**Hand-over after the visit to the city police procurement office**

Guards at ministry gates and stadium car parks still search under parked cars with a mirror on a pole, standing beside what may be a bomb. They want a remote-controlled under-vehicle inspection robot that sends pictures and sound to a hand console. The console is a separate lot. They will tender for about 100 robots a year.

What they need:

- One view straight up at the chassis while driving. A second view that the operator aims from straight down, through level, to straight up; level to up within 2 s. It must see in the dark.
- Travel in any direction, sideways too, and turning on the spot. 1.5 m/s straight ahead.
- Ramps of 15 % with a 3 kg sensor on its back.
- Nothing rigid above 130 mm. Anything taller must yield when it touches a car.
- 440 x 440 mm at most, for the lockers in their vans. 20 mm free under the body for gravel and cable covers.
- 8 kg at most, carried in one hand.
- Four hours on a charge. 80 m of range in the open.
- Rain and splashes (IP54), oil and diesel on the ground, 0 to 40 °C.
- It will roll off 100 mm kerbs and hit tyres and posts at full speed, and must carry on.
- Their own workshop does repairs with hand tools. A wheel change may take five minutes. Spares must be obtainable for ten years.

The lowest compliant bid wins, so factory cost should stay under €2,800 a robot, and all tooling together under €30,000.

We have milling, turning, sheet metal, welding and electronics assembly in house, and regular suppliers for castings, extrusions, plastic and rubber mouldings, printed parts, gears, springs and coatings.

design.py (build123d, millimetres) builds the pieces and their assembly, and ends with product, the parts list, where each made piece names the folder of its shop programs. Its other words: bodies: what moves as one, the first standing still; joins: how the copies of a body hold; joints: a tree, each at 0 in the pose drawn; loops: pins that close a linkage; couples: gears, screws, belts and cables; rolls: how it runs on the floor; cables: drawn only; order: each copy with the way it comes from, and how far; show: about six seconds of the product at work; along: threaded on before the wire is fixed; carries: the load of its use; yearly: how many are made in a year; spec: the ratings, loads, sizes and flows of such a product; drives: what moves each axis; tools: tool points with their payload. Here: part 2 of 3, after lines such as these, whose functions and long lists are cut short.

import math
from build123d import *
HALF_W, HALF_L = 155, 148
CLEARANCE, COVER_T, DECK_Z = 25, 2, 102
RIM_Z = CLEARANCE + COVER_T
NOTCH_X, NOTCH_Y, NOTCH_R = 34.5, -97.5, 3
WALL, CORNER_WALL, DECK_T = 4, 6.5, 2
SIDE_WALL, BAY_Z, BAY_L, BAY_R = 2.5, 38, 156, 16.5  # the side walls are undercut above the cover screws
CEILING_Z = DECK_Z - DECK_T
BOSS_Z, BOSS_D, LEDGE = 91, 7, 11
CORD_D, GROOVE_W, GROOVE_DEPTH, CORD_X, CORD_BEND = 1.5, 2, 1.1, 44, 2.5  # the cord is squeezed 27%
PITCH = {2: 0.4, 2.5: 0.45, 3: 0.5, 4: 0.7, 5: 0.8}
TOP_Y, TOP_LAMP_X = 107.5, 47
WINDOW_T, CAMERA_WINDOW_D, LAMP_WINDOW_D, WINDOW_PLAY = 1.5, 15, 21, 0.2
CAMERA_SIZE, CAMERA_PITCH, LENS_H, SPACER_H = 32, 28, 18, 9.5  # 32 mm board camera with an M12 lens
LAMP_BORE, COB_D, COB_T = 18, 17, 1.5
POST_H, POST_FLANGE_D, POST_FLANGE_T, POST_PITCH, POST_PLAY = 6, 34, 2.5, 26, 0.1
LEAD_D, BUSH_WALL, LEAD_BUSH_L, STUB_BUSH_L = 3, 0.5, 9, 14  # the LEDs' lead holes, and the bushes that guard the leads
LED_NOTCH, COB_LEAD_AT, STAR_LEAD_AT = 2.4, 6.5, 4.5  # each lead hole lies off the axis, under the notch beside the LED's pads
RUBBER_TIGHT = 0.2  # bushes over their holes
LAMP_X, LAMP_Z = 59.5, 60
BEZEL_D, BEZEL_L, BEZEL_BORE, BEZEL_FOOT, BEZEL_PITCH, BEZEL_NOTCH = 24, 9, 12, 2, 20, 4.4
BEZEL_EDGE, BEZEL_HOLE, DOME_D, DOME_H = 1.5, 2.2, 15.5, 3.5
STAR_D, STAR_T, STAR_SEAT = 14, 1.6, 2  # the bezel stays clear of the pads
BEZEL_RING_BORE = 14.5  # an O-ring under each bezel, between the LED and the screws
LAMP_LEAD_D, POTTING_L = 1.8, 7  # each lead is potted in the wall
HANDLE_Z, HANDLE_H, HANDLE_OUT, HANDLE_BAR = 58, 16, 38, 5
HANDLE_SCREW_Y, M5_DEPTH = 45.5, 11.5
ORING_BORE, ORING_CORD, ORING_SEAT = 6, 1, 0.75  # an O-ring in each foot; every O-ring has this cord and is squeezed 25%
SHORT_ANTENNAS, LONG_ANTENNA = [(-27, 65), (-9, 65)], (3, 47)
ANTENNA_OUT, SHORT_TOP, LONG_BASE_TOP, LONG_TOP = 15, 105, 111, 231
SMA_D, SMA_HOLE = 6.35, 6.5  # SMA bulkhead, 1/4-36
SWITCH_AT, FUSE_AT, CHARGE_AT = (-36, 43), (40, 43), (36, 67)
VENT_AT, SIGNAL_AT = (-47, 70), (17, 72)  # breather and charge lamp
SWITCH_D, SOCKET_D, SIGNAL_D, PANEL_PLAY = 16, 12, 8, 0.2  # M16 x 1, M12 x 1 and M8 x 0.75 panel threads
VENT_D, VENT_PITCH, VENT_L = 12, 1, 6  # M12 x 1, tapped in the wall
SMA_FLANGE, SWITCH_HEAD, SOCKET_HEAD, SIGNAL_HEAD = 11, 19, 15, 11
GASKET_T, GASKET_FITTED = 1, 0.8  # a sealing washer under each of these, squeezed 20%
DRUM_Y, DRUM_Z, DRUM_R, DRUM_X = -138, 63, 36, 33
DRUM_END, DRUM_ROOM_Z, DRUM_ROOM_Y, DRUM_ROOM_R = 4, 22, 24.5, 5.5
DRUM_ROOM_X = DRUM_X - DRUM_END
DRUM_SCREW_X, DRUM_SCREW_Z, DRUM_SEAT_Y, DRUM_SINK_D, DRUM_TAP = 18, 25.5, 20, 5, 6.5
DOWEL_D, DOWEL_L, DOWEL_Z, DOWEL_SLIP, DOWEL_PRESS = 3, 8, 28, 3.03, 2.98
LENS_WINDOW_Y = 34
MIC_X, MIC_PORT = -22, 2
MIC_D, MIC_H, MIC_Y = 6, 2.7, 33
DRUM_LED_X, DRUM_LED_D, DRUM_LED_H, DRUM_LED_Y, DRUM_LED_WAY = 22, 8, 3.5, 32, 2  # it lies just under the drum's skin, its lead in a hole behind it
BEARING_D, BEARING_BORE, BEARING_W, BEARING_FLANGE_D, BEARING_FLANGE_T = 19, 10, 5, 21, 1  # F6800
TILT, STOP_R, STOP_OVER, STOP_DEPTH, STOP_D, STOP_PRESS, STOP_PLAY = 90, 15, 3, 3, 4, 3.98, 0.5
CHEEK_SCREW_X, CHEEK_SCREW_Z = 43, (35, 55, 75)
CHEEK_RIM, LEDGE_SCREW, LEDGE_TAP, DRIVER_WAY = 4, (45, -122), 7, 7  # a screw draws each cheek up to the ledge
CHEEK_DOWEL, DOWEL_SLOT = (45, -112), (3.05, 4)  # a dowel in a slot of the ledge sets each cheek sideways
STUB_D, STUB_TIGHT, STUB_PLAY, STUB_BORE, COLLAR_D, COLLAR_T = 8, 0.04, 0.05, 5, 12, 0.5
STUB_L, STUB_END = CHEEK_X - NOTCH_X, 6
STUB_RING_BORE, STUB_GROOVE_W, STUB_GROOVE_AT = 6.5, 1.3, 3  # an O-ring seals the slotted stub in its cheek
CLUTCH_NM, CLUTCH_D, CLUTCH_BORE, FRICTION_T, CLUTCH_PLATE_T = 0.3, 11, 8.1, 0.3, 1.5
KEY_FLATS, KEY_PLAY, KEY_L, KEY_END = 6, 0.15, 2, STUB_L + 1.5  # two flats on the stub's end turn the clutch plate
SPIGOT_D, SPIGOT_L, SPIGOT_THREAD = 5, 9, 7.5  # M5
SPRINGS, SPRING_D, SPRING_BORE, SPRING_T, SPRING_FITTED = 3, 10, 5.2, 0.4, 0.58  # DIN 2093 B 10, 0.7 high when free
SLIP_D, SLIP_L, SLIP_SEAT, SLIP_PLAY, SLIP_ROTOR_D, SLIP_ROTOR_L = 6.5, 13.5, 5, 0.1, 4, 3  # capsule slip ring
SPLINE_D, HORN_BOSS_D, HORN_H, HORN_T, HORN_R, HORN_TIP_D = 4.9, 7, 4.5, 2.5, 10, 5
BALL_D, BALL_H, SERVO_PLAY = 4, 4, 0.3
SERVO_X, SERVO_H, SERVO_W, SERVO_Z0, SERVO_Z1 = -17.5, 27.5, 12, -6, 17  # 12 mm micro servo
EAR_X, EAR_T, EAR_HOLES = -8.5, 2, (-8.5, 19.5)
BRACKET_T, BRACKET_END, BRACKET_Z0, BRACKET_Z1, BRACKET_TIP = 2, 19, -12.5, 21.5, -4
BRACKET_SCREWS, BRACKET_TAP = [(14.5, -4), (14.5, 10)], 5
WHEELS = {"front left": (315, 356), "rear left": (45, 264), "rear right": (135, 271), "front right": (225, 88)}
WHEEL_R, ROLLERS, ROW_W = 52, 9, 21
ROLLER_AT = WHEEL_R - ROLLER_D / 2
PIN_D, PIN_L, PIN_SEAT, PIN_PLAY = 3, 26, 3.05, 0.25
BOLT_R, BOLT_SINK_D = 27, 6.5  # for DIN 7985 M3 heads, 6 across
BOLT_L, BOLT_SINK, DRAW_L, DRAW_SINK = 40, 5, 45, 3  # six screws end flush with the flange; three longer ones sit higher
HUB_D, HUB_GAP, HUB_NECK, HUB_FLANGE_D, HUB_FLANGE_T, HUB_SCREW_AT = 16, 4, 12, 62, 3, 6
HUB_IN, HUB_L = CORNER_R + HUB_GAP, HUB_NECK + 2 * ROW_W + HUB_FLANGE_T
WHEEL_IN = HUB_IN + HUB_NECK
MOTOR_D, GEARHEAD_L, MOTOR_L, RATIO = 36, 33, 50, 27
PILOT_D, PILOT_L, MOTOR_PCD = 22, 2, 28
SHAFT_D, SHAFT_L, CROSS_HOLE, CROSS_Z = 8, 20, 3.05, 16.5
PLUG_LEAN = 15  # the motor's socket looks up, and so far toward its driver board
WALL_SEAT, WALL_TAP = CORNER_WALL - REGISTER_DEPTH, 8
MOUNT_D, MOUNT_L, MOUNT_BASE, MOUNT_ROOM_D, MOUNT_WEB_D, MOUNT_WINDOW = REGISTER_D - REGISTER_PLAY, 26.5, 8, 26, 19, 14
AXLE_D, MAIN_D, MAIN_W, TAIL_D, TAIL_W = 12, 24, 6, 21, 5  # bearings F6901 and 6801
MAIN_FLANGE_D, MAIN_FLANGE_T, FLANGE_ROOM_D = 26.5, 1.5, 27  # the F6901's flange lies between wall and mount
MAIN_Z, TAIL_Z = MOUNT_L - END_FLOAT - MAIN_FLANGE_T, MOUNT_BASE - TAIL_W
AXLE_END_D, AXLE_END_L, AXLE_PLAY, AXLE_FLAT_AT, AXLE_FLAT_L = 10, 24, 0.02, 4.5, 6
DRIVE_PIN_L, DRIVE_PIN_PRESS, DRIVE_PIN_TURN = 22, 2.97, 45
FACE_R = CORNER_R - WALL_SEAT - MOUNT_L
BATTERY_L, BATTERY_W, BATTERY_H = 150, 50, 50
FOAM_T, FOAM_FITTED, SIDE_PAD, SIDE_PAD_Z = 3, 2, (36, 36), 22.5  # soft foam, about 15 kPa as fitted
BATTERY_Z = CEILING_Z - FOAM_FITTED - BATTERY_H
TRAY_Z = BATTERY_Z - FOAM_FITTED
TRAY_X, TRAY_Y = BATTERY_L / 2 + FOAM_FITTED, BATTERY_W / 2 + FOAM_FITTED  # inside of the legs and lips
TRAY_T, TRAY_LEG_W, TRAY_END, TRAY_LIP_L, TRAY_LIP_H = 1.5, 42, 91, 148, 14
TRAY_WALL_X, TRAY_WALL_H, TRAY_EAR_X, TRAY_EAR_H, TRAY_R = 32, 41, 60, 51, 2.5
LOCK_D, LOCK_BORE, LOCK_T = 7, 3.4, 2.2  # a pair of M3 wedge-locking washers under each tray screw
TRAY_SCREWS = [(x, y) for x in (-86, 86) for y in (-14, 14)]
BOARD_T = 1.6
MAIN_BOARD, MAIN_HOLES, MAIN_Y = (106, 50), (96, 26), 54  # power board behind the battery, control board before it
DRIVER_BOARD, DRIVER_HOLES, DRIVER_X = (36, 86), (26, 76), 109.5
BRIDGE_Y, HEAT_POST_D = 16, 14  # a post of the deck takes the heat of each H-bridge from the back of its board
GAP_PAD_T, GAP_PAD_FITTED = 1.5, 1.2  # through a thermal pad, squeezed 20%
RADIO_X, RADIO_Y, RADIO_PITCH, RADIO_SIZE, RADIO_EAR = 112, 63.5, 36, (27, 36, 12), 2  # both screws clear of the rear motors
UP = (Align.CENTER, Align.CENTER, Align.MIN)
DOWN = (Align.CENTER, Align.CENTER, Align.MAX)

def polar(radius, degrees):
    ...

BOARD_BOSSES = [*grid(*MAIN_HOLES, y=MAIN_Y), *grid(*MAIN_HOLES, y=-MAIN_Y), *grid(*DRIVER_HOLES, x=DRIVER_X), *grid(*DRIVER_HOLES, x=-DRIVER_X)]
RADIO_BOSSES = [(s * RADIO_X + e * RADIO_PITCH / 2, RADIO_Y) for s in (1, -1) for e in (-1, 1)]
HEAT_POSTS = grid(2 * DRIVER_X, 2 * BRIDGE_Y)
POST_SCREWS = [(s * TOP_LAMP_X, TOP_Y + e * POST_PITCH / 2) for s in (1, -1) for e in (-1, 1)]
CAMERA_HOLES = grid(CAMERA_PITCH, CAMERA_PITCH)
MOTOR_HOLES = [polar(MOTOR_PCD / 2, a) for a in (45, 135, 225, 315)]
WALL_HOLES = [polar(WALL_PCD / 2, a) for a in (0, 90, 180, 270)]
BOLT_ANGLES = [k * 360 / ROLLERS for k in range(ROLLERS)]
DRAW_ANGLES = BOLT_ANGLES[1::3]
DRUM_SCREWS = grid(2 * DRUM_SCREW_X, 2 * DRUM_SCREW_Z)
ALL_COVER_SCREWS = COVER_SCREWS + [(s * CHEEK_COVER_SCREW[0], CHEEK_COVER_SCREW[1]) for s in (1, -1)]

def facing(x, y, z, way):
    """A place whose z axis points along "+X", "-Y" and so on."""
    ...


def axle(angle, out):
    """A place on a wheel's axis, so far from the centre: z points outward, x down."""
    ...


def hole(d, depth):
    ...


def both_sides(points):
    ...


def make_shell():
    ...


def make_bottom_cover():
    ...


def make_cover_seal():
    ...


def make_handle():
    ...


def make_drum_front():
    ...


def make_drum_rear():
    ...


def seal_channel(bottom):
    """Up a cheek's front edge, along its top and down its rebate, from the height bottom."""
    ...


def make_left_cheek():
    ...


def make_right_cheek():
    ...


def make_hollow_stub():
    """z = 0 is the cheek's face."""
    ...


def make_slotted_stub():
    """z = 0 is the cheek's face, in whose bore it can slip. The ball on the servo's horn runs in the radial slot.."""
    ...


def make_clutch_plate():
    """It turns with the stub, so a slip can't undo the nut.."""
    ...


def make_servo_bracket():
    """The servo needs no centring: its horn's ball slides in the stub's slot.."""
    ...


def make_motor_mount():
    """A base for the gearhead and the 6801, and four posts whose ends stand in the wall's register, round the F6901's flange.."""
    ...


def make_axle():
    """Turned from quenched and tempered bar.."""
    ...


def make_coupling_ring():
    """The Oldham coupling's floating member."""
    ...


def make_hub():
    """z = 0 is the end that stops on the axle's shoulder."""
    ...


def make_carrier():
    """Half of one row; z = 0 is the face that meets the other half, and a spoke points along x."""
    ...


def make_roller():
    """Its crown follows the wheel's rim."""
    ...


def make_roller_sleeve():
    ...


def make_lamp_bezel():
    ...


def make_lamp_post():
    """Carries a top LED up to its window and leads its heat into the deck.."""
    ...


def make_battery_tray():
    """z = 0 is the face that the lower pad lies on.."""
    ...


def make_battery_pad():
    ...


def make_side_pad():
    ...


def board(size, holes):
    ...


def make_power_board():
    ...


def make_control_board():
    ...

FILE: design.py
def make_driver_board():
    return board(DRIVER_BOARD, DRIVER_HOLES)


# ================================================================ Bought parts
def make_gearhead():
    """z = 0 is the mounting face.."""
    with BuildPart() as case:
        Cylinder(MOTOR_D / 2, GEARHEAD_L, align=DOWN)
        Cylinder(PILOT_D / 2 - 0.02, PILOT_L, align=UP)
        chamfer([*case.edges().filter_by(GeomType.CIRCLE).group_by(SortBy.RADIUS)[-1], case.edges().sort_by(Axis.Z)[-1]], 0.5)
        Hole(SHAFT_D / 2 + 0.02)
        with Locations(facing(0, 0, -GEARHEAD_L, "-Z")):
            hole(28, 21)
        with Locations(*MOTOR_HOLES):
            hole(3, 6)
    return case.part


def make_gearhead_shaft():
    with BuildPart() as shaft:
        Cylinder(SHAFT_D / 2 - 0.01, SHAFT_L, align=UP)
        chamfer(shaft.edges().sort_by(Axis.Z)[-1], 0.5)
        Cylinder(SHAFT_D / 2 - 0.01, 13, align=DOWN)
        with Locations((0, 0, -12.1)):
            Cylinder(13.5, 19, align=DOWN)
        with Locations(facing(0, 0, CROSS_Z, "+X")):
            Cylinder(CROSS_HOLE / 2, SHAFT_D, mode=Mode.SUBTRACT)
    return shaft.part


def make_motor():
    """Can, brush cap, encoder board with two Hall sensors, and six-pin socket."""
    with BuildPart() as can:
        Cylinder(MOTOR_D / 2 - 0.1, MOTOR_L, align=DOWN)
        chamfer(can.edges().filter_by(GeomType.CIRCLE), 1)
        with Locations((0, 0, -MOTOR_L)):
            Cylinder(7, 2, align=DOWN)
            with Locations((0, 0, -2)):
                Cylinder(16, BOARD_T, align=DOWN)
            with Locations((0, 0, -2 - BOARD_T)):
                with PolarLocations(10, 2, 135, 180):
                    Box(3, 4, 4, align=DOWN)
                with Locations((13, 0)):
                    Box(7, 14, 5, align=DOWN)
        with Locations((0, 0, -4)):
            hole(28, MOTOR_L - 8)
        Hole(1.62)
    return can.part


def make_motor_rotor():
    """Armature, shaft and the encoder's magnet disc.."""
    with BuildPart() as rotor:
        with Locations((0, 0, 1.5)):
            Cylinder(1.6, MOTOR_L + 9, align=DOWN)
        with Locations((0, 0, -4.1)):
            Cylinder(13.5, MOTOR_L - 8.2, align=DOWN)
        with Locations((0, 0, -MOTOR_L - 4.5)):
            Cylinder(7, 3, align=DOWN)
    return rotor.part


def ring(outside, bore, height):
    with BuildPart() as part:
        Cylinder(outside / 2, height, align=UP)
        Hole(bore / 2)
    return part.part


def disc(d, height):
    with BuildPart() as part:
        Cylinder(d / 2, height, align=UP)
    return part.part


def races(inner_d, outer_d, width, flanged=False):
    """Inner and outer ring of a sealed ball bearing on the axle.."""
    with BuildPart() as outer:
        Cylinder(outer_d / 2, width, align=UP)
        chamfer(outer.edges().filter_by(GeomType.CIRCLE), 0.3)
        if flanged:
            Cylinder(MAIN_FLANGE_D / 2, MAIN_FLANGE_T, align=UP)
        Hole(inner_d / 2 + 0.05)
    return ring(inner_d, AXLE_D, width), outer.part


def o_ring(bore):
    with BuildPart() as seal:
        Torus((bore + ORING_CORD) / 2, ORING_CORD / 2)
    return seal.part


def make_disc_spring():
    """As fitted."""
    inner, outer, rise = SPRING_BORE / 2, SPRING_D / 2, SPRING_FITTED - SPRING_T
    with BuildPart() as spring:
        with BuildSketch(Plane.XZ):
            Polygon((inner, rise), (outer - 0.3, 0), (outer, 0), (outer, SPRING_T), (inner + 0.3, SPRING_FITTED), (inner, SPRING_FITTED), align=None)
        revolve(axis=Axis.Z)
    return spring.part


def make_clutch_nut():
    """ISO 7040 M5.."""
    with BuildPart() as nut:
        add(hexagon(8, SPIGOT_D, 4.7))
        add(ring(7.5, SPIGOT_D, 6.2))
        chamfer(nut.faces().sort_by(Axis.Z)[-1].outer_wire().edges(), 0.55)
    return nut.part


def bush(hole_d, length):
    return ring(hole_d + RUBBER_TIGHT, hole_d - 2 * BUSH_WALL, length)


def make_left_cheek_seal():
    """Injected into the cheek's channel once its screws are tight, until it shows at the other end.."""
    return seal_channel(RIM_Z + GROOVE_DEPTH)


def make_right_cheek_seal():
    with BuildPart() as seal:
        add(mirror(make_left_cheek_seal(), Plane.YZ, mode=Mode.PRIVATE))
    return seal.part


def make_slip_ring():
    """The capsule with the brushes."""
    with BuildPart() as capsule:
        Cylinder(SLIP_D / 2, SLIP_L, align=UP)
        with Locations((0, 0, SLIP_L)):
            hole(SLIP_ROTOR_D + 0.06, SLIP_L - 1.5)
    return capsule.part


def make_slip_rotor():
    with BuildPart() as rotor:
        with Locations((0, 0, SLIP_L + SLIP_ROTOR_L)):
            Cylinder(SLIP_ROTOR_D / 2, SLIP_L + SLIP_ROTOR_L - 1.55, align=DOWN)
    return rotor.part


def make_bearing_inner():
    with BuildPart() as race:
        add(ring(12.9, BEARING_BORE, BEARING_W))
        chamfer(race.edges().filter_by(GeomType.CIRCLE).group_by(SortBy.RADIUS)[0], 0.3)
    return race.part


def make_bearing_outer():
    with BuildPart() as race:
        Cylinder(BEARING_D / 2, BEARING_W, align=UP)
        Cylinder(BEARING_FLANGE_D / 2, BEARING_FLANGE_T, align=UP)
        Hole(6.5)
    return race.part


def make_servo():
    """In the drum's coordinates.."""
    middle, low = (SERVO_Z0 + SERVO_Z1) / 2, (Align.MIN, Align.CENTER, Align.CENTER)
    with BuildPart() as case:
        with Locations((SERVO_X, 0, middle)):
            Box(SERVO_H, SERVO_W, SERVO_Z1 - SERVO_Z0, align=low)
        with Locations((EAR_X - EAR_T, 0, middle)):
            Box(EAR_T, SERVO_W, EAR_HOLES[1] - EAR_HOLES[0] + 4, align=low)
        with Locations(*[facing(EAR_X, 0, z, "+X") for z in EAR_HOLES]):
            hole(2.2, EAR_T)
        with Locations(facing(SERVO_X, 0, 0, "-X")):
            hole(SPLINE_D + 0.04, 6)
    return case.part


def make_servo_horn():
    """Output spline, one-armed horn and centre screw."""
    with BuildPart() as horn:
        with Locations((0, 0, -5.9)):
            Cylinder(SPLINE_D / 2, 5.9 + HORN_H, align=UP)
        with BuildSketch(Plane.XY.offset(HORN_H)):
            with Locations((0, HORN_R / 2)):
                SlotCenterToCenter(HORN_R, HORN_TIP_D, rotation=90)
        extrude(amount=-HORN_T)
        with Locations((0, 0, HORN_H)):
            Cylinder(HORN_BOSS_D / 2, HORN_H - 0.5, align=DOWN)
            Cylinder(2.2, 1.5, align=UP)
            with Locations((0, HORN_R)):
                hole(2, HORN_T)
    return horn.part


def make_ball_stud():
    """z = 0 is the face that bears on the horn.."""
    with BuildPart() as stud:
        with BuildSketch():
            RegularPolygon(2, 6, major_radius=False)
        extrude(amount=1.5)
        with Locations((0, 0, -HORN_T)):
            Cylinder(1, HORN_T + BALL_H, align=UP)
        with Locations((0, 0, BALL_H)):
            Sphere(BALL_D / 2)
    return stud.part


def make_camera():
    """z = 0 is the board's lens side."""
    with BuildPart() as camera:
        with BuildSketch():
            RectangleRounded(CAMERA_SIZE, CAMERA_SIZE, 2)
            with Locations(*CAMERA_HOLES):
                Circle(1.1, mode=Mode.SUBTRACT)
        extrude(amount=-BOARD_T)
        Box(17, 17, 4, align=UP)
        Cylinder(7, LENS_H, align=UP)
        with Locations((0, 0, LENS_H)):
            hole(6, 0.5)
        with Locations((12, 0, -BOARD_T)):
            Box(5, 12, 3.5, align=DOWN)
    return camera.part


def led_board(d, height, lead_at):
    """A metal-backed board."""
    with BuildPart() as plate:
        with BuildSketch():
            Circle(d / 2)
            with Locations((0, -d / 2)):
                SlotCenterToCenter(d - 2 * lead_at, LED_NOTCH, rotation=90, mode=Mode.SUBTRACT)
        extrude(amount=height)
    return plate.part


def make_front_led():
    with BuildPart() as star:
        add(led_board(STAR_D, STAR_T, STAR_LEAD_AT))
        Cylinder(2, STAR_T + 2, align=UP)
        fillet(star.edges().sort_by(Axis.Z)[-1], 1.5)
    return star.part


def make_lamp_lens():
    """z = 0 is the bezel's front."""
    with BuildPart() as lens:
        with BuildSketch(Plane.XZ):
            with BuildLine():
                Polyline((0, DOME_H), (0, -5), (BEZEL_BORE / 2 - 0.05, -5), (BEZEL_BORE / 2 - 0.05, 0), (DOME_D / 2, 0), (DOME_D / 2, 0.5))
                TangentArc((0, DOME_H), (DOME_D / 2, 0.5), tangent=(1, 0))
            make_face()
        revolve(axis=Axis.Z)
    return lens.part


def hexagon(flats, bore, height):
    with BuildPart() as nut:
        with BuildSketch():
            RegularPolygon(flats / 2, 6, major_radius=False)
            Circle(bore / 2, mode=Mode.SUBTRACT)
        extrude(amount=height)
    return nut.part


def make_antenna_socket():
    """z = 0 is the wall's outside.."""
    with BuildPart() as socket:
        with Locations((0, 0, -WALL - GASKET_FITTED)):
            Cylinder(SMA_D / 2, WALL + GASKET_FITTED + 8, align=UP)
            Cylinder(2, 9, align=DOWN)
        with BuildSketch(Plane.XY.offset(-WALL - GASKET_FITTED)):
            RegularPolygon(SMA_FLANGE / 2, 6, major_radius=False)
        extrude(amount=-2)
    return socket.part


def antenna(outline):
    """A right-angled SMA antenna, z up; the origin is its socket's place on the wall, and outline is (radius, z) of the rod."""
    with BuildPart() as whip:
        with BuildSketch(Plane.XZ):
            Polygon((0, outline[0][1]), *outline, (0, outline[-1][1]), align=None)
        rod = revolve(axis=Axis.Z, mode=Mode.PRIVATE)
        with Locations((0, ANTENNA_OUT)):
            add(rod)
        fillet(whip.edges().sort_by(Axis.Z)[-1], outline[-1][0] * 0.8)
        with Locations(facing(0, 3, 0, "-Y")):
            Cylinder(4.5, 7, align=DOWN)
            Cylinder(2.8, ANTENNA_OUT - 3, align=DOWN)
            hole(SMA_D, 5)
    return whip.part


def make_short_antenna():
    return antenna([(3.6, -4), (3.6, 10), (3.2, SHORT_TOP - SHORT_ANTENNAS[0][1])])


def make_long_antenna():
    base, top = LONG_BASE_TOP - LONG_ANTENNA[1], LONG_TOP - LONG_ANTENNA[1]
    return antenna([(5.5, -6), (5.5, base), (2.9, base + 3), (2, top - 12), (2.4, top - 12), (2.4, top)])


def panel_part(thread, head_d, head_h, length, button):
    """Head, threaded neck, body and two tabs."""
    with BuildPart() as part:
        Cylinder(head_d / 2, head_h, align=UP)
        chamfer(part.edges().sort_by(Axis.Z)[-1], 0.8)
        Cylinder(thread / 2, 12, align=DOWN)
        Cylinder(thread / 2 - 1, length, align=DOWN)
        if button:
            Cylinder(thread / 2 - 2, head_h + button, align=UP)
        else:
            with Locations((0, 0, head_h)):
                hole(5.6, 9)
        with Locations((-3, 0, -length), (3, 0, -length)):
            Box(0.8, 3, 5, align=DOWN)
    return part.part


def make_charge_lamp():
    """z = 0 is under the head.."""
    with BuildPart() as lamp:
        Cylinder(SIGNAL_HEAD / 2, 1.5, align=UP)
        Cylinder(2.5, 3.5, align=UP)
        fillet(lamp.edges().sort_by(Axis.Z)[-1], 1.5)
        Cylinder(SIGNAL_D / 2, 12, align=DOWN)
    return lamp.part


def make_vent():
    """Air passes four ports in its cap, the membrane under it and the hollow screw."""
    with BuildPart() as vent:
        add(hexagon(16, 7, 2.5))
        Cylinder(7.5, 6, align=UP)
        chamfer(vent.edges().sort_by(Axis.Z)[-1], 0.8)
        Cylinder(VENT_D / 2, VENT_L, align=DOWN)
        with Locations((0, 0, 4.5)):
            hole(7, VENT_L + 4.5)
            with PolarLocations(0, 2, 0, 180):
                Box(16, 4, 1.5, align=DOWN, mode=Mode.SUBTRACT)
    return vent.part


def radio(fins):
    """z = 0 is the face on the bosses.."""
    with BuildPart() as case:
        with BuildSketch():
            RectangleRounded(RADIO_PITCH + 9, 12, 3)
            with PolarLocations(RADIO_PITCH / 2, 2):
                Circle(1.6, mode=Mode.SUBTRACT)
        extrude(amount=RADIO_EAR)
        Box(*RADIO_SIZE, align=UP)
        if fins:
            with Locations((0, 0, RADIO_SIZE[2])), GridLocations(4, 0, fins, 1):
                Box(2, RADIO_SIZE[1], 3, align=DOWN, mode=Mode.SUBTRACT)
    return case.part


def make_battery():
    with BuildPart() as pack:
        Box(BATTERY_L, BATTERY_W, BATTERY_H, align=UP)
        fillet(pack.edges(), 3)
    return pack.part


def screw(kind, d, length):
    """ISO 4762 cap, ISO 7045 or DIN 7985 pan, ISO 7380 button or ISO 10642 countersunk; z = 0 is the face that bears, or the flat top of a countersunk head."""
    head, socket = {2: 3.8, 2.5: 4.5, 3: 5.5, 4: 7, 5: 8.5}[d], {2: 1.5, 2.5: 2, 3: 2.5, 4: 3, 5: 4}[d]
    with BuildPart() as part:
        Cylinder(d / 2, length, align=DOWN)
        chamfer(part.edges().sort_by(Axis.Z)[0], 0.12 * d)
        if kind == "ISO4762":
            Cylinder(head / 2, d, align=UP)
            chamfer(part.edges().sort_by(Axis.Z)[-1], d / 12)
            with BuildSketch(Plane.XY.offset(d)):
                RegularPolygon(socket / 2, 6, major_radius=False)
            extrude(amount=-0.55 * d, mode=Mode.SUBTRACT)
        elif kind in ("ISO7045", "DIN7985"):
            Cylinder({("ISO7045", 2): 4, ("DIN7985", 3): 6}[kind, d] / 2, 0.8 * d, align=UP)
            fillet(part.edges().sort_by(Axis.Z)[-1], 0.42 * d)
            with Locations((0, 0, 0.8 * d)), PolarLocations(0, 2, 0, 180):
                Box(d, d / 5, 0.45 * d, align=DOWN, mode=Mode.SUBTRACT)
        elif kind == "ISO7380":
            Cylinder(0.95 * d, 0.55 * d, align=UP)
            fillet(part.edges().sort_by(Axis.Z)[-1], 0.45 * d)
            with BuildSketch(Plane.XY.offset(0.55 * d)):
                RegularPolygon(d / 3, 6, major_radius=False)
            extrude(amount=-0.35 * d, mode=Mode.SUBTRACT)
        else:
            Cone(d / 2, 1.12 * d, 0.62 * d, align=DOWN)
            with BuildSketch():
                RegularPolygon(d / 3, 6, major_radius=False)
            extrude(amount=-0.44 * d, mode=Mode.SUBTRACT)
    return part.part


def make_wall_screw():
    """With its captive washer; z = 0 is the face that bears."""
    with BuildPart() as part:
        with Locations((0, 0, 0.5)):
            add(screw("ISO4762", 3, 12))
        Cylinder(3.5, 0.5, align=UP)
    return part.part


def dowel(d, length):
    with BuildPart() as pin:
        Cylinder(d / 2, length, align=UP)
        chamfer(pin.edges().filter_by(GeomType.CIRCLE), d / 10)
    return pin.part


# ================================================================ Places
DRUM = Pos(0, DRUM_Y, DRUM_Z)
TOP_CAMERA = facing(0, TOP_Y, BOSS_Z - SPACER_H, "+Z") * Rot(0, 0, -90)
DRUM_CAMERA = DRUM * facing(0, SPACER_H - DRUM_ROOM_Y, 0, "-Y")
FRONT_LAMPS = [facing(s * LAMP_X, -HALF_L, LAMP_Z, "-Y") for s in (1, -1)]
TOP_LAMPS = [Pos(s * TOP_LAMP_X, TOP_Y, BOSS_Z) for s in (1, -1)]
SOCKETS = [facing(x, HALF_L, z, "+Y") for x, z in (*SHORT_ANTENNAS, LONG_ANTENNA)]
SWITCH, FUSE, CHARGE, SIGNAL, VENT = (facing(x, HALF_L + GASKET_FITTED, z, "+Y") for x, z in (SWITCH_AT, FUSE_AT, CHARGE_AT, SIGNAL_AT, VENT_AT))
ON_WALL, IN_WALL = Pos(0, 0, -GASKET_FITTED), Pos(0, 0, -GASKET_FITTED - WALL)  # from under a fitting's head to the wall's two faces
LEAD_HOLES = [*[lamp * Pos(0, -COB_LEAD_AT, POST_H) for lamp in TOP_LAMPS], *[lamp * Pos(0, -STAR_LEAD_AT, 0) for lamp in FRONT_LAMPS]]
STUBS = [facing(NOTCH_X, DRUM_Y, DRUM_Z, "-X"), facing(-NOTCH_X, DRUM_Y, DRUM_Z, "+X")]
CLUTCH = STUBS[1] * facing(0, 0, -STUB_L, "-Z")  # on the right cheek's face in the bay
SPRING_STACK = CLUTCH * Pos(0, 0, FRICTION_T + CLUTCH_PLATE_T)
SLIP_RING, HORN = STUBS[0] * Pos(0, 0, STUB_END - SLIP_SEAT), DRUM * facing(SERVO_X, 0, 0, "-X")
POWER, CONTROL = facing(0, MAIN_Y, BOSS_Z, "-Z"), facing(0, -MAIN_Y, BOSS_Z, "-Z")
DRIVERS = [Rot(0, 0, a) * facing(DRIVER_X, 0, BOSS_Z, "-Z") for a in (0, 180)]
MOTORS = [axle(angle, FACE_R) for angle, _ in WHEELS.values()]
CANS = [place * Pos(0, 0, -GEARHEAD_L) * Rot(0, 0, 180 + (-PLUG_LEAN if angle % 180 > 90 else PLUG_LEAN)) for place, (angle, _) in zip(MOTORS, WHEELS.values())]
HUBS = [axle(angle, 0) * Rot(0, 0, turn) for angle, turn in WHEELS.values()]
AXLES = [hub * Pos(0, 0, FACE_R) for hub in HUBS]
SHAFTS = [place * Rot(0, 0, DRIVE_PIN_TURN) for place in AXLES]
ROWS = [hub * Pos(0, 0, WHEEL_IN + (row + 0.5) * ROW_W) * Rot(0, 0, row * 180 / ROLLERS) for hub in HUBS for row in (0, 1)]
ROLLS = [row * Rot(0, 0, (k + 0.5) * 360 / ROLLERS) * Pos(ROLLER_AT, 0, 0) * Rot(90, 0, 0) for row in ROWS for k in range(ROLLERS)]
DRAW_BOLTS, BOLTS = ([hub * Pos(*polar(BOLT_R, a), WHEEL_IN + sink) * Rot(0, 180, 0) for hub in HUBS for a in BOLT_ANGLES if (a in DRAW_ANGLES) == long]
                     for long, sink in ((True, DRAW_SINK), (False, BOLT_SINK)))
SIDE_PADS = [*[Rot(0, 0, a) * facing(s * (TRAY_WALL_X + TRAY_LIP_L / 2) / 2, TRAY_Y, TRAY_Z + SIDE_PAD_Z, "-Y") for a in (0, 180) for s in (1, -1)],
             *[Rot(0, 0, a) * facing(0, TRAY_X, TRAY_Z + SIDE_PAD_Z, "-Y") for a in (90, 270)]]

if __name__ == "__main__":
    carrier, roller, sleeve, pin, hub = make_carrier(), make_roller(), make_roller_sleeve(), dowel(PIN_D, PIN_L), make_hub()
    gearhead, shaft, motor, rotor = make_gearhead(), make_gearhead_shaft(), make_motor(), make_motor_rotor()
    mount, wheel_axle, wall_screw = make_motor_mount(), make_axle(), make_wall_screw()
    coupling, drive_pin = make_coupling_ring(), dowel(DOWEL_D, DRIVE_PIN_L)
    friction_washer, disc_spring = ring(CLUTCH_D, CLUTCH_BORE, FRICTION_T), make_disc_spring()
    bezel_seal, potting = o_ring(BEZEL_RING_BORE), ring(LEAD_D, LAMP_LEAD_D, POTTING_L)
    (main_inner, main_outer), (tail_inner, tail_outer) = races(15.5, MAIN_D, MAIN_W, flanged=True), races(14.9, TAIL_D, TAIL_W)
    camera, spacer, window, driver = make_camera(), ring(4, 2.2, SPACER_H), disc(CAMERA_WINDOW_D, WINDOW_T), make_driver_board()
    bezel, star, lens, post = make_lamp_bezel(), make_front_led(), make_lamp_lens(), make_lamp_post()
    cob, pane = led_board(COB_D, COB_T, COB_LEAD_AT), disc(LAMP_WINDOW_D, WINDOW_T)
    pad, side_pad, lead_bush = make_battery_pad(), make_side_pad(), bush(LEAD_D, LEAD_BUSH_L)
    gap_pad, lock_washer = disc(HEAT_POST_D, GAP_PAD_T), ring(LOCK_D, LOCK_BORE, LOCK_T)
    outer, inner, peg = make_bearing_outer(), make_bearing_inner(), dowel(DOWEL_D, DOWEL_L)
    socket, socket_nut, stubby, panel_nut = make_antenna_socket(), hexagon(8, SMA_D, 2), make_short_antenna(), hexagon(15, SOCKET_D, 3)
    socket_gasket, panel_gasket = ring(SMA_FLANGE, SMA_D, GASKET_T), ring(SOCKET_HEAD, SOCKET_D, GASKET_T)
    m2x4, m2x6, m2x16, m2_5x25 = screw("ISO7045", 2, 4), screw("ISO7045", 2, 6), screw("ISO4762", 2, 16), screw("ISO4762", 2.5, 25)
    button, long_button = screw("ISO7380", 3, 6), screw("ISO7380", 3, 10)
    m3x6, m3x8, m3x10, m3x12 = (screw("ISO4762", 3, length) for length in (6, 8, 10, 12))
    wheel_screw, draw_screw = screw("DIN7985", 3, BOLT_L), screw("DIN7985", 3, DRAW_L)
    sunk, m4x12, m5x12, handle_seal = screw("ISO10642", 3, 8), screw("ISO4762", 4, 12), screw("ISO4762", 5, 12), o_ring(ORING_BORE)
    assembly = Compound(children=[
        Location() * make_shell(),  # Shell-1
        Pos(0, 0, CLEARANCE) * make_bottom_cover(),  # Bottom cover-1
        Pos(0, 0, RIM_Z + GROOVE_DEPTH / 2) * make_cover_seal(),  # Cover seal-1
        *[facing(x, y, CLEARANCE, "-Z") * sunk for x, y in ALL_COVER_SCREWS],  # Cover screw
        Pos(-HALF_W, 0, HANDLE_Z) * make_handle(),  # Handle-1
        *[facing(SIDE_WALL - HALF_W, s * HANDLE_SCREW_Y, HANDLE_Z, "+X") * m5x12 for s in (1, -1)],  # Handle screw
        *[facing(-HALF_W - ORING_SEAT / 2, s * HANDLE_SCREW_Y, HANDLE_Z, "+X") * handle_seal for s in (1, -1)],  # Handle seal
        *[place * post for place in TOP_LAMPS],  # Lamp post
        *[place * Pos(0, 0, POST_H) * cob for place in TOP_LAMPS],  # Top LED
        *[place * Pos(0, 0, DECK_Z - BOSS_Z - WINDOW_T) * pane for place in TOP_LAMPS],  # Lamp window

        *[facing(x, y, BOSS_Z - POST_FLANGE_T, "-Z") * m3x8 for x, y in POST_SCREWS],  # Post screw
        *[place * Pos(0, 0, -LEAD_BUSH_L) * lead_bush for place in LEAD_HOLES[:2]],  # Lead bush
        *[place * Pos(0, 0, -POTTING_L) * potting for place in LEAD_HOLES[2:]],  # Lead potting
        *[place * star for place in FRONT_LAMPS],  # Front LED
        *[place * bezel for place in FRONT_LAMPS],  # Lamp bezel
        *[place * Pos(0, 0, ORING_SEAT / 2) * bezel_seal for place in FRONT_LAMPS],  # Bezel seal
        *[place * Pos(0, 0, BEZEL_L) * lens for place in FRONT_LAMPS],  # Lamp lens
        *[place * Pos(s * BEZEL_PITCH / 2, 0, BEZEL_FOOT) * m2x6 for place in FRONT_LAMPS for s in (1, -1)],  # Bezel screw
        *[place * camera for place in (TOP_CAMERA, DRUM_CAMERA)],  # Camera
        *[place * Pos(x, y, 0) * spacer for place in (TOP_CAMERA, DRUM_CAMERA) for x, y in CAMERA_HOLES],  # Camera spacer
        *[place * facing(x, y, -BOARD_T, "-Z") * m2x16 for place in (TOP_CAMERA, DRUM_CAMERA) for x, y in CAMERA_HOLES],  # Camera screw
        *[place * window for place in (Pos(0, TOP_Y, DECK_Z - WINDOW_T), DRUM * facing(0, -LENS_WINDOW_Y, 0, "-Y"))],  # Camera window
        *[place * socket for place in SOCKETS],  # Antenna socket
        *[place * Pos(0, 0, -WALL - GASKET_T) * socket_gasket for place in SOCKETS],  # Socket gasket
        *[place * socket_nut for place in SOCKETS],  # Socket nut
        *[Pos(x, HALF_L, z) * stubby for x, z in SHORT_ANTENNAS],  # Short antenna
        Pos(LONG_ANTENNA[0], HALF_L, LONG_ANTENNA[1]) * make_long_antenna(),  # Long antenna-1
        SWITCH * panel_part(SWITCH_D, SWITCH_HEAD, 2, 24, 1.5),  # Main switch-1
        SWITCH * ON_WALL * ring(SWITCH_HEAD, SWITCH_D, GASKET_T),  # Switch gasket-1
        SWITCH * IN_WALL * Pos(0, 0, -3) * hexagon(19, SWITCH_D, 3),  # Switch nut-1
        FUSE * panel_part(SOCKET_D, SOCKET_HEAD, 3, 28, 4),  # Fuse holder-1
        CHARGE * panel_part(SOCKET_D, SOCKET_HEAD, 2.5, 16, 0),  # Charge socket-1
        *[place * ON_WALL * panel_gasket for place in (FUSE, CHARGE, VENT)],  # Panel gasket
        *[place * IN_WALL * Pos(0, 0, -3) * panel_nut for place in (FUSE, CHARGE)],  # Panel nut
        SIGNAL * make_charge_lamp(),  # Charge lamp-1
        SIGNAL * ON_WALL * ring(SIGNAL_HEAD, SIGNAL_D, GASKET_T),  # Lamp gasket-1
        SIGNAL * IN_WALL * Pos(0, 0, -2) * hexagon(10, SIGNAL_D, 2),  # Lamp nut-1
        VENT * make_vent(),  # Vent-1
        POWER * make_power_board(),  # Power board-1
        CONTROL * make_control_board(),  # Control board-1
        *[place * driver for place in DRIVERS],  # Driver board
        *[facing(x, y, BOSS_Z + GAP_PAD_FITTED, "-Z") * gap_pad for x, y in HEAT_POSTS],  # Thermal pad
        *[facing(x, y, BOSS_Z - BOARD_T, "-Z") * button for x, y in BOARD_BOSSES],  # Board screw
        facing(RADIO_X, RADIO_Y, BOSS_Z, "-Z") * radio(7),  # Video transmitter-1
        facing(-RADIO_X, RADIO_Y, BOSS_Z, "-Z") * radio(0),  # Control receiver-1
        *[facing(x, y, BOSS_Z - RADIO_EAR, "-Z") * m3x8 for x, y in RADIO_BOSSES],  # Radio screw
        *[Pos(0, 0, z) * pad for z in (CEILING_Z - FOAM_T, TRAY_Z)],  # Battery pad
        *[place * side_pad for place in SIDE_PADS],  # Side pad
        Pos(0, 0, BATTERY_Z) * make_battery(),  # Battery-1
        Pos(0, 0, TRAY_Z) * make_battery_tray(),  # Battery tray-1
        *[facing(x, y, BOSS_Z - TRAY_T, "-Z") * lock_washer for x, y in TRAY_SCREWS],  # Tray lock washer
        *[facing(x, y, BOSS_Z - TRAY_T - LOCK_T, "-Z") * m3x10 for x, y in TRAY_SCREWS],  # Tray screw
        Location() * make_left_cheek(),  # Left cheek-1
        Location() * make_right_cheek(),  # Right cheek-1
        *[facing(s * CHEEK_SCREW_X, -HALF_L, z, "-Y") * long_button for s in (1, -1) for z in CHEEK_SCREW_Z],  # Cheek screw
        *[facing(x, y, BOSS_Z - CHEEK_RIM, "-Z") * m3x10 for x, y in both_sides([LEDGE_SCREW])],  # Ledge screw
        *[Pos(x, y, BOSS_Z - DOWEL_L / 2) * peg for x, y in both_sides([CHEEK_DOWEL])],  # Cheek dowel
        Location() * make_left_cheek_seal(),  # Left cheek seal-1
        Location() * make_right_cheek_seal(),  # Right cheek seal-1
        STUBS[0] * make_hollow_stub(),  # Hollow stub-1
        STUBS[0] * Pos(0, 0, -STUB_L) * bush(STUB_BORE, STUB_BUSH_L),  # Stub bush-1
        SLIP_RING * make_slip_ring(),  # Slip ring-1
        SLIP_RING * make_slip_rotor(),  # Slip ring rotor-1
        STUBS[1] * make_slotted_stub(),  # Slotted stub-1
        STUBS[1] * Pos(0, 0, -STUB_GROOVE_AT) * o_ring(STUB_RING_BORE),  # Stub seal-1
        *[place * friction_washer for place in (STUBS[1], CLUTCH)],  # Friction washer
        CLUTCH * Pos(0, 0, FRICTION_T) * make_clutch_plate(),  # Clutch plate-1
        *[SPRING_STACK * Pos(0, 0, (k + k % 2) * SPRING_FITTED) * Rot(180 * (k % 2), 0, 0) * disc_spring for k in range(SPRINGS)],  # Disc spring
        SPRING_STACK * Pos(0, 0, SPRINGS * SPRING_FITTED) * make_clutch_nut(),  # Clutch nut-1
        *[place * Pos(0, 0, COLLAR_T) * inner for place in STUBS],  # Bearing inner ring
        *[place * Pos(0, 0, COLLAR_T) * outer for place in STUBS],  # Bearing outer ring
        DRUM * make_drum_front(),  # Drum front-1
        DRUM * make_drum_rear(),  # Drum rear-1
        *[DRUM * facing(x, DRUM_SEAT_Y, z, "+Y") * m2_5x25 for x, z in DRUM_SCREWS],  # Drum screw
        *[DRUM * facing(0, -DOWEL_L / 2, s * DOWEL_Z, "+Y") * peg for s in (1, -1)],  # Drum dowel
        DRUM * facing(DRUM_ROOM_X, STOP_R, 0, "+X") * dowel(STOP_D, DOWEL_L),  # Stop pin-1
        DRUM * facing(MIC_X, MIC_H - MIC_Y, 0, "-Y") * disc(MIC_D, MIC_H),  # Microphone-1
        DRUM * facing(DRUM_LED_X, -DRUM_LED_Y, 0, "-Y") * disc(DRUM_LED_D, DRUM_LED_H),  # Drum LED-1
        DRUM * make_servo_bracket(),  # Servo bracket-1
        *[DRUM * facing(x, DRUM_ROOM_Y - BRACKET_T, z, "-Y") * m3x6 for x, z in BRACKET_SCREWS],  # Bracket screw
        DRUM * make_servo(),  # Servo-1
        HORN * make_servo_horn(),  # Servo horn-1
        HORN * Pos(0, HORN_R, HORN_H) * make_ball_stud(),  # Ball stud-1
        *[DRUM * facing(EAR_X - EAR_T, 0, z, "-X") * m2x4 for z in EAR_HOLES],  # Servo screw
        *[place * gearhead for place in MOTORS],  # Gearhead
        *[place * shaft for place in SHAFTS],  # Gearhead shaft
        *[place * motor for place in CANS],  # Motor
        *[place * rotor for place in CANS],  # Motor rotor
        *[place * mount for place in MOTORS],  # Motor mount
        *[place * Pos(x, y, MOUNT_BASE) * m3x12 for place in MOTORS for x, y in MOTOR_HOLES],  # Motor screw
        *[place * Pos(x, y, MOUNT_L + WALL_SEAT) * wall_screw for place in MOTORS for x, y in WALL_HOLES],  # Wall screw
        *[place * wheel_axle for place in AXLES],  # Axle
        *[place * Pos(0, 0, CROSS_Z) * coupling for place in SHAFTS],  # Coupling ring
        *[place * facing(-DRIVE_PIN_L / 2, 0, CROSS_Z, "+X") * drive_pin for place in SHAFTS],  # Drive pin
        *[place * Pos(0, 0, MAIN_Z) * main_inner for place in AXLES],  # Wheel bearing inner ring
        *[place * Pos(0, 0, MAIN_Z) * main_outer for place in MOTORS],  # Wheel bearing outer ring
        *[place * Pos(0, 0, TAIL_Z) * tail_inner for place in AXLES],  # Tail bearing inner ring
        *[place * Pos(0, 0, TAIL_Z) * tail_outer for place in MOTORS],  # Tail bearing outer ring
        *[place * Pos(0, 0, HUB_IN) * hub for place in HUBS],  # Hub
        *[place * facing(AXLE_FLAT_AT + 12, 0, HUB_IN + HUB_SCREW_AT, "+X") * m4x12 for place in HUBS],  # Hub screw
        *[place * Rot(flip, 0, 0) * carrier for place in ROWS for flip in (180, 0)],  # Carrier half
        *[place * draw_screw for place in DRAW_BOLTS],  # Draw screw
        *[place * wheel_screw for place in BOLTS],  # Wheel screw
        *[place * Pos(0, 0, -PIN_L / 2) * pin for place in ROLLS],  # Roller pin
        *[place * sleeve for place in ROLLS],  # Roller sleeve
        *[place * roller for place in ROLLS],  # Roller
    ])


# ================================================================ The product
def made(folder, material, finish):
    return {"folder": folder, "material": material, "finish": finish}


def bought(name, finish, grams, material=None, threads=()):
    return {"bought": name, "finish": finish, "grams": grams, **({"material": material} if material else {}), **({"threads": list(threads)} if threads else {})}


def thread(male, d, pitch, start, end):
    return {"male": male, "d": d, "pitch": pitch, "from": list(start), "to": list(end)}


def stainless(name):
    return {"bought": name, "finish": "stainless steel"}


ALLOY, SHEET, BLACK = "aluminium 6061-T6", "aluminium 5052-H32", "#1d1e20 anodised aluminium"
GEARMOTOR = "DC motor 24 V 20 W with 36 mm planetary gearbox 27:1, cross-drilled 8 mm shaft and Hall encoder"
SERVO = "metal-geared micro servo 5 V 0.35 N m, 270 degrees, with aluminium horn"
SLIP = "capsule slip ring 6.5 x 13.5, 8 circuits of 1 A, with leads"
BEARING = "flanged ball bearing F6800-2RS 10 x 19 x 5"
pieces = {
    "Shell": made("shell", ALLOY, BLACK),
    "Bottom cover": made("bottom_cover", SHEET, BLACK),
    "Handle": made("handle", ALLOY, BLACK),
    "Left cheek": made("left_cheek", ALLOY, BLACK),
    "Right cheek": made("right_cheek", ALLOY, BLACK),
    "Drum front": made("drum_front", ALLOY, BLACK),
    "Drum rear": made("drum_rear", ALLOY, BLACK),
    "Hollow stub": made("hollow_stub", "stainless steel 303", "stainless steel"),
    "Slotted stub": {**made("slotted_stub", "stainless steel 303", "stainless steel"),
                     "threads": [thread(True, SPIGOT_D, PITCH[SPIGOT_D], (0, 0, -KEY_END - SPIGOT_L), (0, 0, SPIGOT_THREAD - KEY_END - SPIGOT_L))]},
    "Clutch plate": made("clutch_plate", "stainless steel 304", "stainless steel"),
    "Servo bracket": made("servo_bracket", SHEET, "aluminium"),
    "Lamp bezel": made("lamp_bezel", ALLOY, BLACK),
    "Lamp post": made("lamp_post", ALLOY, "aluminium"),
    "Battery tray": made("battery_tray", SHEET, "aluminium"),
    "Battery pad": made("battery_pad", "foam", "dark grey foam"),
    "Side pad": made("side_pad", "foam", "dark grey foam"),
    "Power board": made("power_board", "FR4", "green"),
    "Control board": made("control_board", "FR4", "green"),
    "Driver board": made("driver_board", "FR4", "green"),
    "Motor mount": made("motor_mount", ALLOY, "aluminium"),
    "Axle": made("axle", "stainless steel 420", "stainless steel"),
    "Coupling ring": made("coupling_ring", "acetal (POM)", "white plastic"),
    "Hub": made("hub", ALLOY, "#1466d8 anodised aluminium"),
    "Carrier half": made("carrier_half", "PA6-GF30", "#3a3b3e plastic"),
    "Roller": made("roller", "rubber NBR", "black rubber"),
    "Roller sleeve": made("roller_sleeve", "brass C360", "brass"),
    "Roller pin": stainless("ISO2338 3x26"),
    "Gearhead": bought(GEARMOTOR, "steel", 85, threads=[thread(False, 3, 0.5, (x, y, 0), (x, y, -6)) for x, y in MOTOR_HOLES]),
    "Gearhead shaft": bought(GEARMOTOR, "steel", 48),
    "Motor": bought(GEARMOTOR, "zinc steel", 102),
    "Motor rotor": bought(GEARMOTOR, "dark grey plastic", 57),
    "Wheel bearing inner ring": bought("flanged ball bearing F6901-2RS 12 x 24 x 6", "steel", 4),
    "Wheel bearing outer ring": bought("flanged ball bearing F6901-2RS 12 x 24 x 6", "steel", 9),
    "Tail bearing inner ring": bought("ball bearing 6801-2RS 12 x 21 x 5", "steel", 2),
    "Tail bearing outer ring": bought("ball bearing 6801-2RS 12 x 21 x 5", "steel", 4),
    "Cover seal": bought("nitrile sponge cord 1.5 mm, joined to a ring", "black rubber", 1.5, "rubber NBR"),
    "Lead bush": bought("silicone cable bush 3.2 x 2 x 9", "black rubber", 0.05, "silicone"),
    "Stub bush": bought("silicone cable bush 5.2 x 4 x 14", "black rubber", 0.15, "silicone"),
    "Left cheek seal": bought("two-part polysulphide sealant, left bead", "grey rubber", 0.9, "polysulphide rubber"),
    "Right cheek seal": bought("two-part polysulphide sealant, right bead", "grey rubber", 0.9, "polysulphide rubber"),
    "Lead potting": bought("neutral-cure silicone potting compound", "grey rubber", 0.05, "silicone"),
    "Thermal pad": bought("thermal pad 14 x 1.5, soft silicone gap filler 6 W/mK, self-adhesive", "grey rubber", 0.7, "silicone"),
    "Friction washer": bought("phenolic thrust washer 11 x 8.1 x 0.3", "brown plastic", 0.02, "phenolic laminate"),
    "Disc spring": bought("disc spring DIN 2093 B 10 x 5.2 x 0.4, 0.7 high when free", "blackened steel", 0.2, "spring steel"),
    "Slip ring": bought(SLIP, "black plastic", 2),
    "Slip ring rotor": bought(SLIP, "black plastic", 1),
    "Servo": bought(SERVO, "black plastic", 18),
    "Servo horn": bought(SERVO, "aluminium", 2, threads=[thread(False, 2, 0.4, (0, HORN_R, HORN_H), (0, HORN_R, HORN_H - HORN_T))]),
    "Ball stud": bought("ball stud 4 mm, M2", "steel", 0.5, threads=[thread(True, 2, 0.4, (0, 0, 0), (0, 0, -HORN_T))]),
    "Bearing inner ring": bought(BEARING, "steel", 2),
    "Bearing outer ring": bought(BEARING, "steel", 4),
    "Camera": bought("board camera 1080p 12 V 1.5 W, 32 x 32, with 120 degree M12 lens", "black plastic", 14),
    "Camera spacer": bought("spacer tube 4 x 2.2 x 9.5", "brass", 0.7, "brass C360"),
    "Camera window": bought("glass window 15 x 1.5", "clear", 0.7, "glass"),
    "Lamp window": bought("glass window 21 x 1.5", "clear", 1.3, "glass"),
    "Top LED": bought("COB LED 9 V 3 W, 17 mm, with lead notch and leads", "#f6ee7a plastic", 1),
    "Front LED": bought("white LED 3.2 V 2 W on a 14 mm star, with lead notch and leads", "white plastic", 1),
    "Lamp lens": bought("frosted LED lens 15.5 mm, 30 degrees", "#f4f4ee translucent plastic", 1.1, "PC"),
    "Microphone": bought("waterproof electret microphone 6 x 2.7 with leads", "aluminium", 0.3),
    "Drum LED": bought("white LED 12 V 0.5 W 30 lm, 8 x 3.5, potted, IP67, with leads", "#f6ee7a plastic", 0.4),
    "Battery": bought("lithium polymer battery 6S 22.2 V 6 Ah with protection and balancing board, XT30 lead and 10k thermistor on a lead of its own", "#2a4f9c plastic", 800),
    "Video transmitter": bought("two-channel video and sound transmitter 12 V 4 W", "aluminium", 25),
    "Control receiver": bought("diversity radio receiver 2.4 GHz 5 V 0.5 W", "dark grey plastic", 15),
    "Antenna socket": bought("SMA bulkhead socket, IP67, with coaxial lead", "gold", 4, threads=[thread(True, SMA_D, 0.706, (0, 0, -WALL - GASKET_FITTED), (0, 0, 8))]),
    "Socket nut": bought("SMA panel nut 1/4-36", "gold", 0.4, threads=[thread(False, SMA_D, 0.706, (0, 0, 0), (0, 0, 2))]),
    "Short antenna": bought("right-angled stub antenna 2.4 GHz, SMA", "black plastic", 6, threads=[thread(False, SMA_D, 0.706, (0, 3, 0), (0, 8, 0))]),
    "Long antenna": bought("right-angled flexible whip antenna 190 mm, coil-spring core in a soft sheath, SMA", "black plastic", 18, "TPU",
                           threads=[thread(False, SMA_D, 0.706, (0, 3, 0), (0, 8, 0))]),
    "Main switch": bought("latching push switch 16 mm, 36 V 15 A, IP67", "stainless steel", 16, threads=[thread(True, SWITCH_D, 1, (0, 0, 0), (0, 0, -12))]),
    "Switch nut": bought("panel nut M16 x 1", "nickel", 2.5, threads=[thread(False, SWITCH_D, 1, (0, 0, 0), (0, 0, 3))]),
    "Fuse holder": bought("panel fuse holder 12 mm with 15 A fuse, IP67", "black plastic", 7, threads=[thread(True, SOCKET_D, 1, (0, 0, 0), (0, 0, -12))]),
    "Charge socket": bought("DC socket 5.5 x 2.1, 12 mm, 30 V 5 A, IP67", "nickel", 7, threads=[thread(True, SOCKET_D, 1, (0, 0, 0), (0, 0, -12))]),
    "Panel nut": bought("panel nut M12 x 1", "nickel", 2, threads=[thread(False, SOCKET_D, 1, (0, 0, 0), (0, 0, 3))]),
    "Charge lamp": bought("red and green panel LED 8 mm, 2 V 20 mA, common anode, IP67, with leads", "nickel", 3, threads=[thread(True, SIGNAL_D, 0.75, (0, 0, 0), (0, 0, -12))]),
    "Lamp nut": bought("panel nut M8 x 0.75", "nickel", 0.6, threads=[thread(False, SIGNAL_D, 0.75, (0, 0, 0), (0, 0, 2))]),
    "Vent": bought("breather vent M12 x 1 with ePTFE membrane, IP67", "black plastic", 2, threads=[thread(True, VENT_D, VENT_PITCH, (0, 0, 0), (0, 0, -VENT_L))]),
    "Handle seal": {"bought": "ORING 6x1", "finish": "black rubber", "material": "rubber NBR"},
    "Bezel seal": {"bought": "ORING 14.5x1", "finish": "black rubber", "material": "rubber NBR"},
    "Stub seal": {"bought": "ORING 6.5x1", "finish": "black rubber", "material": "rubber NBR"},
    "Socket gasket": bought("nitrile sealing washer 11 x 6.35 x 1", "black rubber", 0.08, "rubber NBR"),
    "Switch gasket": bought("nitrile sealing washer 19 x 16 x 1", "black rubber", 0.1, "rubber NBR"),
    "Panel gasket": bought("nitrile sealing washer 15 x 12 x 1", "black rubber", 0.08, "rubber NBR"),
    "Lamp gasket": bought("nitrile sealing washer 11 x 8 x 1", "black rubber", 0.05, "rubber NBR"),
    # Every screw goes in with medium thread locker, which also seals the two bezel screws whose threads pass the front wall
    "Cover screw": stainless("ISO10642 M3x8"),
    "Handle screw": stainless("ISO4762 M5x12"),
    "Post screw": stainless("ISO4762 M3x8"),
    "Board screw": stainless("ISO7380 M3x6"),  # low heads: a 2 mm key fits between them and the motors
    "Radio screw": stainless("ISO4762 M3x8"),
    "Tray screw": stainless("ISO4762 M3x10"),
    "Tray lock washer": bought("wedge-locking washer pair DIN 25201 M3, 7 x 3.4 x 2.2", "stainless steel", 0.5, "stainless steel 316"),
    "Cheek screw": stainless("ISO7380 M3x10"),
    "Ledge screw": stainless("ISO4762 M3x10"),
    "Motor screw": stainless("ISO4762 M3x12"),
    "Wall screw": bought("socket cap screw M3 x 12 with captive washer", "stainless steel", 1.1, "stainless steel 304", [thread(True, 3, 0.5, (0, 0, 0), (0, 0, -11.5))]),
    "Clutch nut": stainless("ISO7040 M5"),  # set on the bench, against a torque gauge
    "Bracket screw": stainless("ISO4762 M3x6"),
    "Drum screw": stainless("ISO4762 M2.5x25"),
    "Camera screw": stainless("ISO4762 M2x16"),
    "Bezel screw": stainless("ISO7045 M2x6"),
    "Servo screw": stainless("ISO7045 M2x4"),
    "Wheel screw": bought(f"pan head screw DIN 7985 M3 x {BOLT_L}", "stainless steel", 2.1, "stainless steel 304", [thread(True, 3, 0.5, (0, 0, 0), (0, 0, -BOLT_L))]),
    # Three of a wheel's nine screws are longer: they catch in the flange while the stack still gapes, and draw it shut
    "Draw screw": bought(f"pan head screw DIN 7985 M3 x {DRAW_L}", "stainless steel", 2.3, "stainless steel 304", [thread(True, 3, 0.5, (0, 0, 0), (0, 0, -DRAW_L))]),
    "Hub screw": {"bought": "ISO4762 M4x12", "finish": "blackened steel"},
    "Drum dowel": stainless("ISO2338 3x8"),
    "Cheek dowel": stainless("ISO2338 3x8"),
    "Drive pin": stainless("ISO2338 3x22"),  # greased where the gearhead's shaft slides on it
    "Stop pin": stainless("ISO2338 4x8"),
}


def copies(name, first, count=None):
    """Copies 1 to first of a piece, or count of them from first on."""
    return [f"{name}-{k}" for k in (range(1, first + 1) if count is None else range(first, first + count))]


def rounded(vector):
    return [round(v, 5) for v in vector]


def hinge(name, on, place, **more):
    return {"name": name, "type": "hinge", "on": on, "moves": name, "at": rounded(place.position), "axis": rounded(place.z_axis.direction), **more}


def put(names, way=None, travel=None, **more):
    return {"put": [names] if isinstance(names, str) else names, **({"from": rounded(way), "travel": travel} if way else {}), **more}


def group(name, *steps):
    return {"group": name, "steps": list(steps)}


ABOVE, BELOW, LEFT, RIGHT, AHEAD, BEHIND = (0, 0, 1), (0, 0, -1), (1, 0, 0), (-1, 0, 0), (0, -1, 0), (0, 1, 0)

bodies = {"frame": ["Shell-1"],
          "tilt": ["Drum front-1", "Drum rear-1", *copies("Drum screw", 4), *copies("Drum dowel", 2), "Stop pin-1", "Microphone-1", "Drum LED-1", "Servo bracket-1",
                   *copies("Bracket screw", 2), "Servo-1", *copies("Servo screw", 2), "Camera-2", "Camera window-2", *copies("Camera spacer", 5, 4),
                   *copies("Camera screw", 5, 4), *copies("Bearing outer ring", 2), "Slip ring rotor-1"],
          "horn": ["Servo horn-1", "Ball stud-1"],
          "clutch": ["Slotted stub-1", "Stub seal-1", "Bearing inner ring-2", "Clutch plate-1", *copies("Disc spring", SPRINGS), "Clutch nut-1"]}
joints = [hinge("tilt", "frame", DRUM * facing(0, 0, 0, "-X"), range=[-TILT, TILT]), hinge("horn", "tilt", HORN),
          hinge("clutch", "frame", STUBS[1], holds_by=["Clutch plate-1", "Friction washer-2"])]
loops = [{"between": ["clutch", "horn"], "type": "slot", "at": rounded((HORN * Pos(0, HORN_R, HORN_H + BALL_H)).position), "axis": list(LEFT), "along": list(BEHIND)}]
# The servo's case rides in the drum; its horn stands still, the ball in the stub's slot with 0.2 degrees of play.
# A knock on the drum slips the clutch, and the stop pin takes the rest. The servo has 270 degrees, so it can run the drum
# against both stops, which slips the clutch back to its zero; the controller does so at power-up and on command.
drives = [{"joint": "tilt", "by": ["Servo horn-1", "Servo-1"], "rated": 0.2, "peak": CLUTCH_NM, "speed": 60}]
# Screws hold the drum halves on their dowels and the motor mounts in their registers. The tilt bearings' flanges hold the drum between the hollow stub's collar and a friction washer,
# with 0.2 of end float. A film of non-setting sealant in these joints, on the sliding seats of all bearings and round the wall screws keeps water out
joins = [["Hollow stub-1", "Left cheek-1", "press"], ["Stub bush-1", "Hollow stub-1", "press"],
         ["Stop pin-1", "Drum rear-1", "press"], ["Microphone-1", "Drum front-1", "glue"], ["Drum LED-1", "Drum front-1", "glue"], ["Slip ring-1", "Hollow stub-1", "glue"],
         ["Battery pad-1", "Shell-1", "glue"], *[[name, "Battery tray-1", "glue"] for name in ("Battery pad-2", *copies("Side pad", len(SIDE_PADS)))],
         *[[name, "Shell-1", "glue"] for name in copies("Thermal pad", len(HEAT_POSTS))],
         ["Camera window-1", "Shell-1", "glue"], ["Camera window-2", "Drum front-1", "glue"]]
for n, side in enumerate(("Left", "Right"), 1):
    joins += [[f"Lamp window-{n}", "Shell-1", "glue"], [f"Top LED-{n}", f"Lamp post-{n}", "glue"], [f"Lamp lens-{n}", f"Lamp bezel-{n}", "glue"],
              [f"Front LED-{n}", "Shell-1", "glue"],  # the LEDs' glue conducts heat
              [f"Drum dowel-{n}", "Drum front-1", "press"], [f"Lead bush-{n}", f"Lamp post-{n}", "press"], [f"Lead potting-{n}", "Shell-1", "glue"],
              [f"Cheek dowel-{n}", f"{side} cheek-1", "press"], [f"{side} cheek seal-1", f"{side} cheek-1", "glue"]]

couples, tyres, motor_steps, wheel_steps = [], [], [], []
for n, name in enumerate(WHEELS, 1):
    wheel, armature, out = f"{name} wheel", f"{name} rotor", HUBS[n - 1].z_axis.direction
    first, halves, bolts = 2 * ROLLERS * (n - 1) + 1, copies("Carrier half", 4 * n - 3, 4), [*copies("Draw screw", 3 * n - 2, 3), *copies("Wheel screw", 6 * n - 5, 6)]
    main, tail = ([f"{kind} bearing {part} ring-{n}" for part in ("inner", "outer")] for kind in ("Wheel", "Tail"))
    bodies[wheel] = [f"Hub-{n}", f"Hub screw-{n}", f"Axle-{n}", f"Coupling ring-{n}", f"Drive pin-{n}", main[0], tail[0], f"Gearhead shaft-{n}",
                     *halves, *bolts, *copies("Roller pin", first, 2 * ROLLERS)]
    bodies[armature] = [f"Motor rotor-{n}"]
    joints += [hinge(wheel, "frame", HUBS[n - 1] * Pos(0, 0, WHEEL_IN + ROW_W)), hinge(armature, "frame", CANS[n - 1])]
    couples.append({"follows": armature, "drive": wheel, "ratio": RATIO, "between": [f"Motor rotor-{n}", f"Gearhead shaft-{n}"], "unit": True})
    drives.append({"joint": wheel, "by": [f"Motor-{n}", f"Motor rotor-{n}"], "rated": 0.4, "peak": 1.2, "speed": 1320})
    joins += [*[[rings[0], f"Axle-{n}", "press"] for rings in (main, tail)], [f"Drive pin-{n}", f"Coupling ring-{n}", "press"]]
    tyres.append([wheel, *copies("Roller", first, 2 * ROLLERS)])
    for k in range(first, first + 2 * ROLLERS):
        along = ROLLS[k - 1].z_axis.direction
        bodies[f"roller {k}"] = [f"Roller-{k}", f"Roller sleeve-{k}"]
        joints.append(hinge(f"roller {k}", wheel, ROLLS[k - 1]))
        joins.append([f"Roller-{k}", f"Roller sleeve-{k}", "overmould"])
        wheel_steps.append(group(f"roller {k}", put(f"Roller sleeve-{k}"), put(f"Roller-{k}", along, PIN_L), put(f"Roller pin-{k}", along, PIN_L)))
    motor_steps += [group(f"axle {n}", put(f"Axle-{n}"), put(main, out, 40), put(f"Coupling ring-{n}", -out, 22), put(tail, -out, 10)),
                    group(f"drive {n}", put([f"Gearhead-{n}", f"Gearhead shaft-{n}", f"Motor-{n}", f"Motor rotor-{n}"]), put(f"Motor mount-{n}", out, 25),
                          put(copies("Motor screw", 4 * n - 3, 4), out, 35), put(f"@axle {n}", out, 30), put(f"Drive pin-{n}", SHAFTS[n - 1].x_axis.direction, 35)),
                    put(f"@drive {n}", path=[rounded(-out * 35), [0, 0, -60]]), put(copies("Wall screw", 4 * n - 3, 4), out, 15)]
    stack = [put(f"Hub-{n}")]
    for row in (1, 0):
        stack += [put(halves[2 * row + 1], -out, HUB_L), put([f"@roller {first + row * ROLLERS + k}" for k in range(ROLLERS)], -out, HUB_L), put(halves[2 * row], -out, HUB_L)]
    wheel_steps += [group(wheel, *stack, put(bolts, -out, 50)), put(f"@{wheel}", out, 30), put(f"Hub screw-{n}", HUBS[n - 1].x_axis.direction, 15)]

FITTINGS = {"Main switch-1": "Switch gasket-1", "Fuse holder-1": "Panel gasket-1", "Charge socket-1": "Panel gasket-2", "Vent-1": "Panel gasket-3", "Charge lamp-1": "Lamp gasket-1"}
order = [
    put("Shell-1"), put([*copies("Lamp window", 2), "Camera window-1"], ABOVE, 5),
    group("handle", put("Handle-1"), put(copies("Handle seal", 2), LEFT, 5)), put("@handle", RIGHT, 10), put(copies("Handle screw", 2), LEFT, 15),
    *[group(f"top lamp {n}", put(f"Lamp post-{n}"), put(f"Lead bush-{n}", BELOW, 12), put(f"Top LED-{n}", ABOVE, 5)) for n in (1, 2)],
    put(["@top lamp 1", "@top lamp 2"], BELOW, 80), put(copies("Post screw", 4), BELOW, 75),
    put(copies("Camera spacer", 4), BELOW, 70), put("Camera-1", BELOW, 80), put(copies("Camera screw", 4), BELOW, 75),
    put(copies("Front LED", 2), AHEAD, 5), put(copies("Lead potting", 2), in_place="poured"), put(copies("Bezel seal", 2), AHEAD, 5),
    put(copies("Lamp bezel", 2), AHEAD, 8), put(copies("Bezel screw", 4), AHEAD, 15), put(copies("Lamp lens", 2), AHEAD, 8),
    *[group(f"socket {n}", put(f"Antenna socket-{n}"), put(f"Socket gasket-{n}", BEHIND, 14)) for n in (1, 2, 3)],
    put([f"@socket {n}" for n in (1, 2, 3)], path=[[0, -14, 0], [0, 0, -50]]), put(copies("Socket nut", 3), BEHIND, 10),
    *[group(f"sealed {name}", put(name), put(gasket, AHEAD, 36)) for name, gasket in FITTINGS.items()], put([f"@sealed {name}" for name in FITTINGS], BEHIND, 36),
    put(["Switch nut-1", *copies("Panel nut", 2), "Lamp nut-1"], path=[[0, -32, 0], [0, 0, -55]]),
    put(copies("Thermal pad", len(HEAT_POSTS)), BELOW, 70),
    put(["Power board-1", "Control board-1", *copies("Driver board", 2), "Video transmitter-1", "Control receiver-1"], BELOW, 70),
    put([*copies("Board screw", len(BOARD_BOSSES)), *copies("Radio screw", 4)], BELOW, 75),
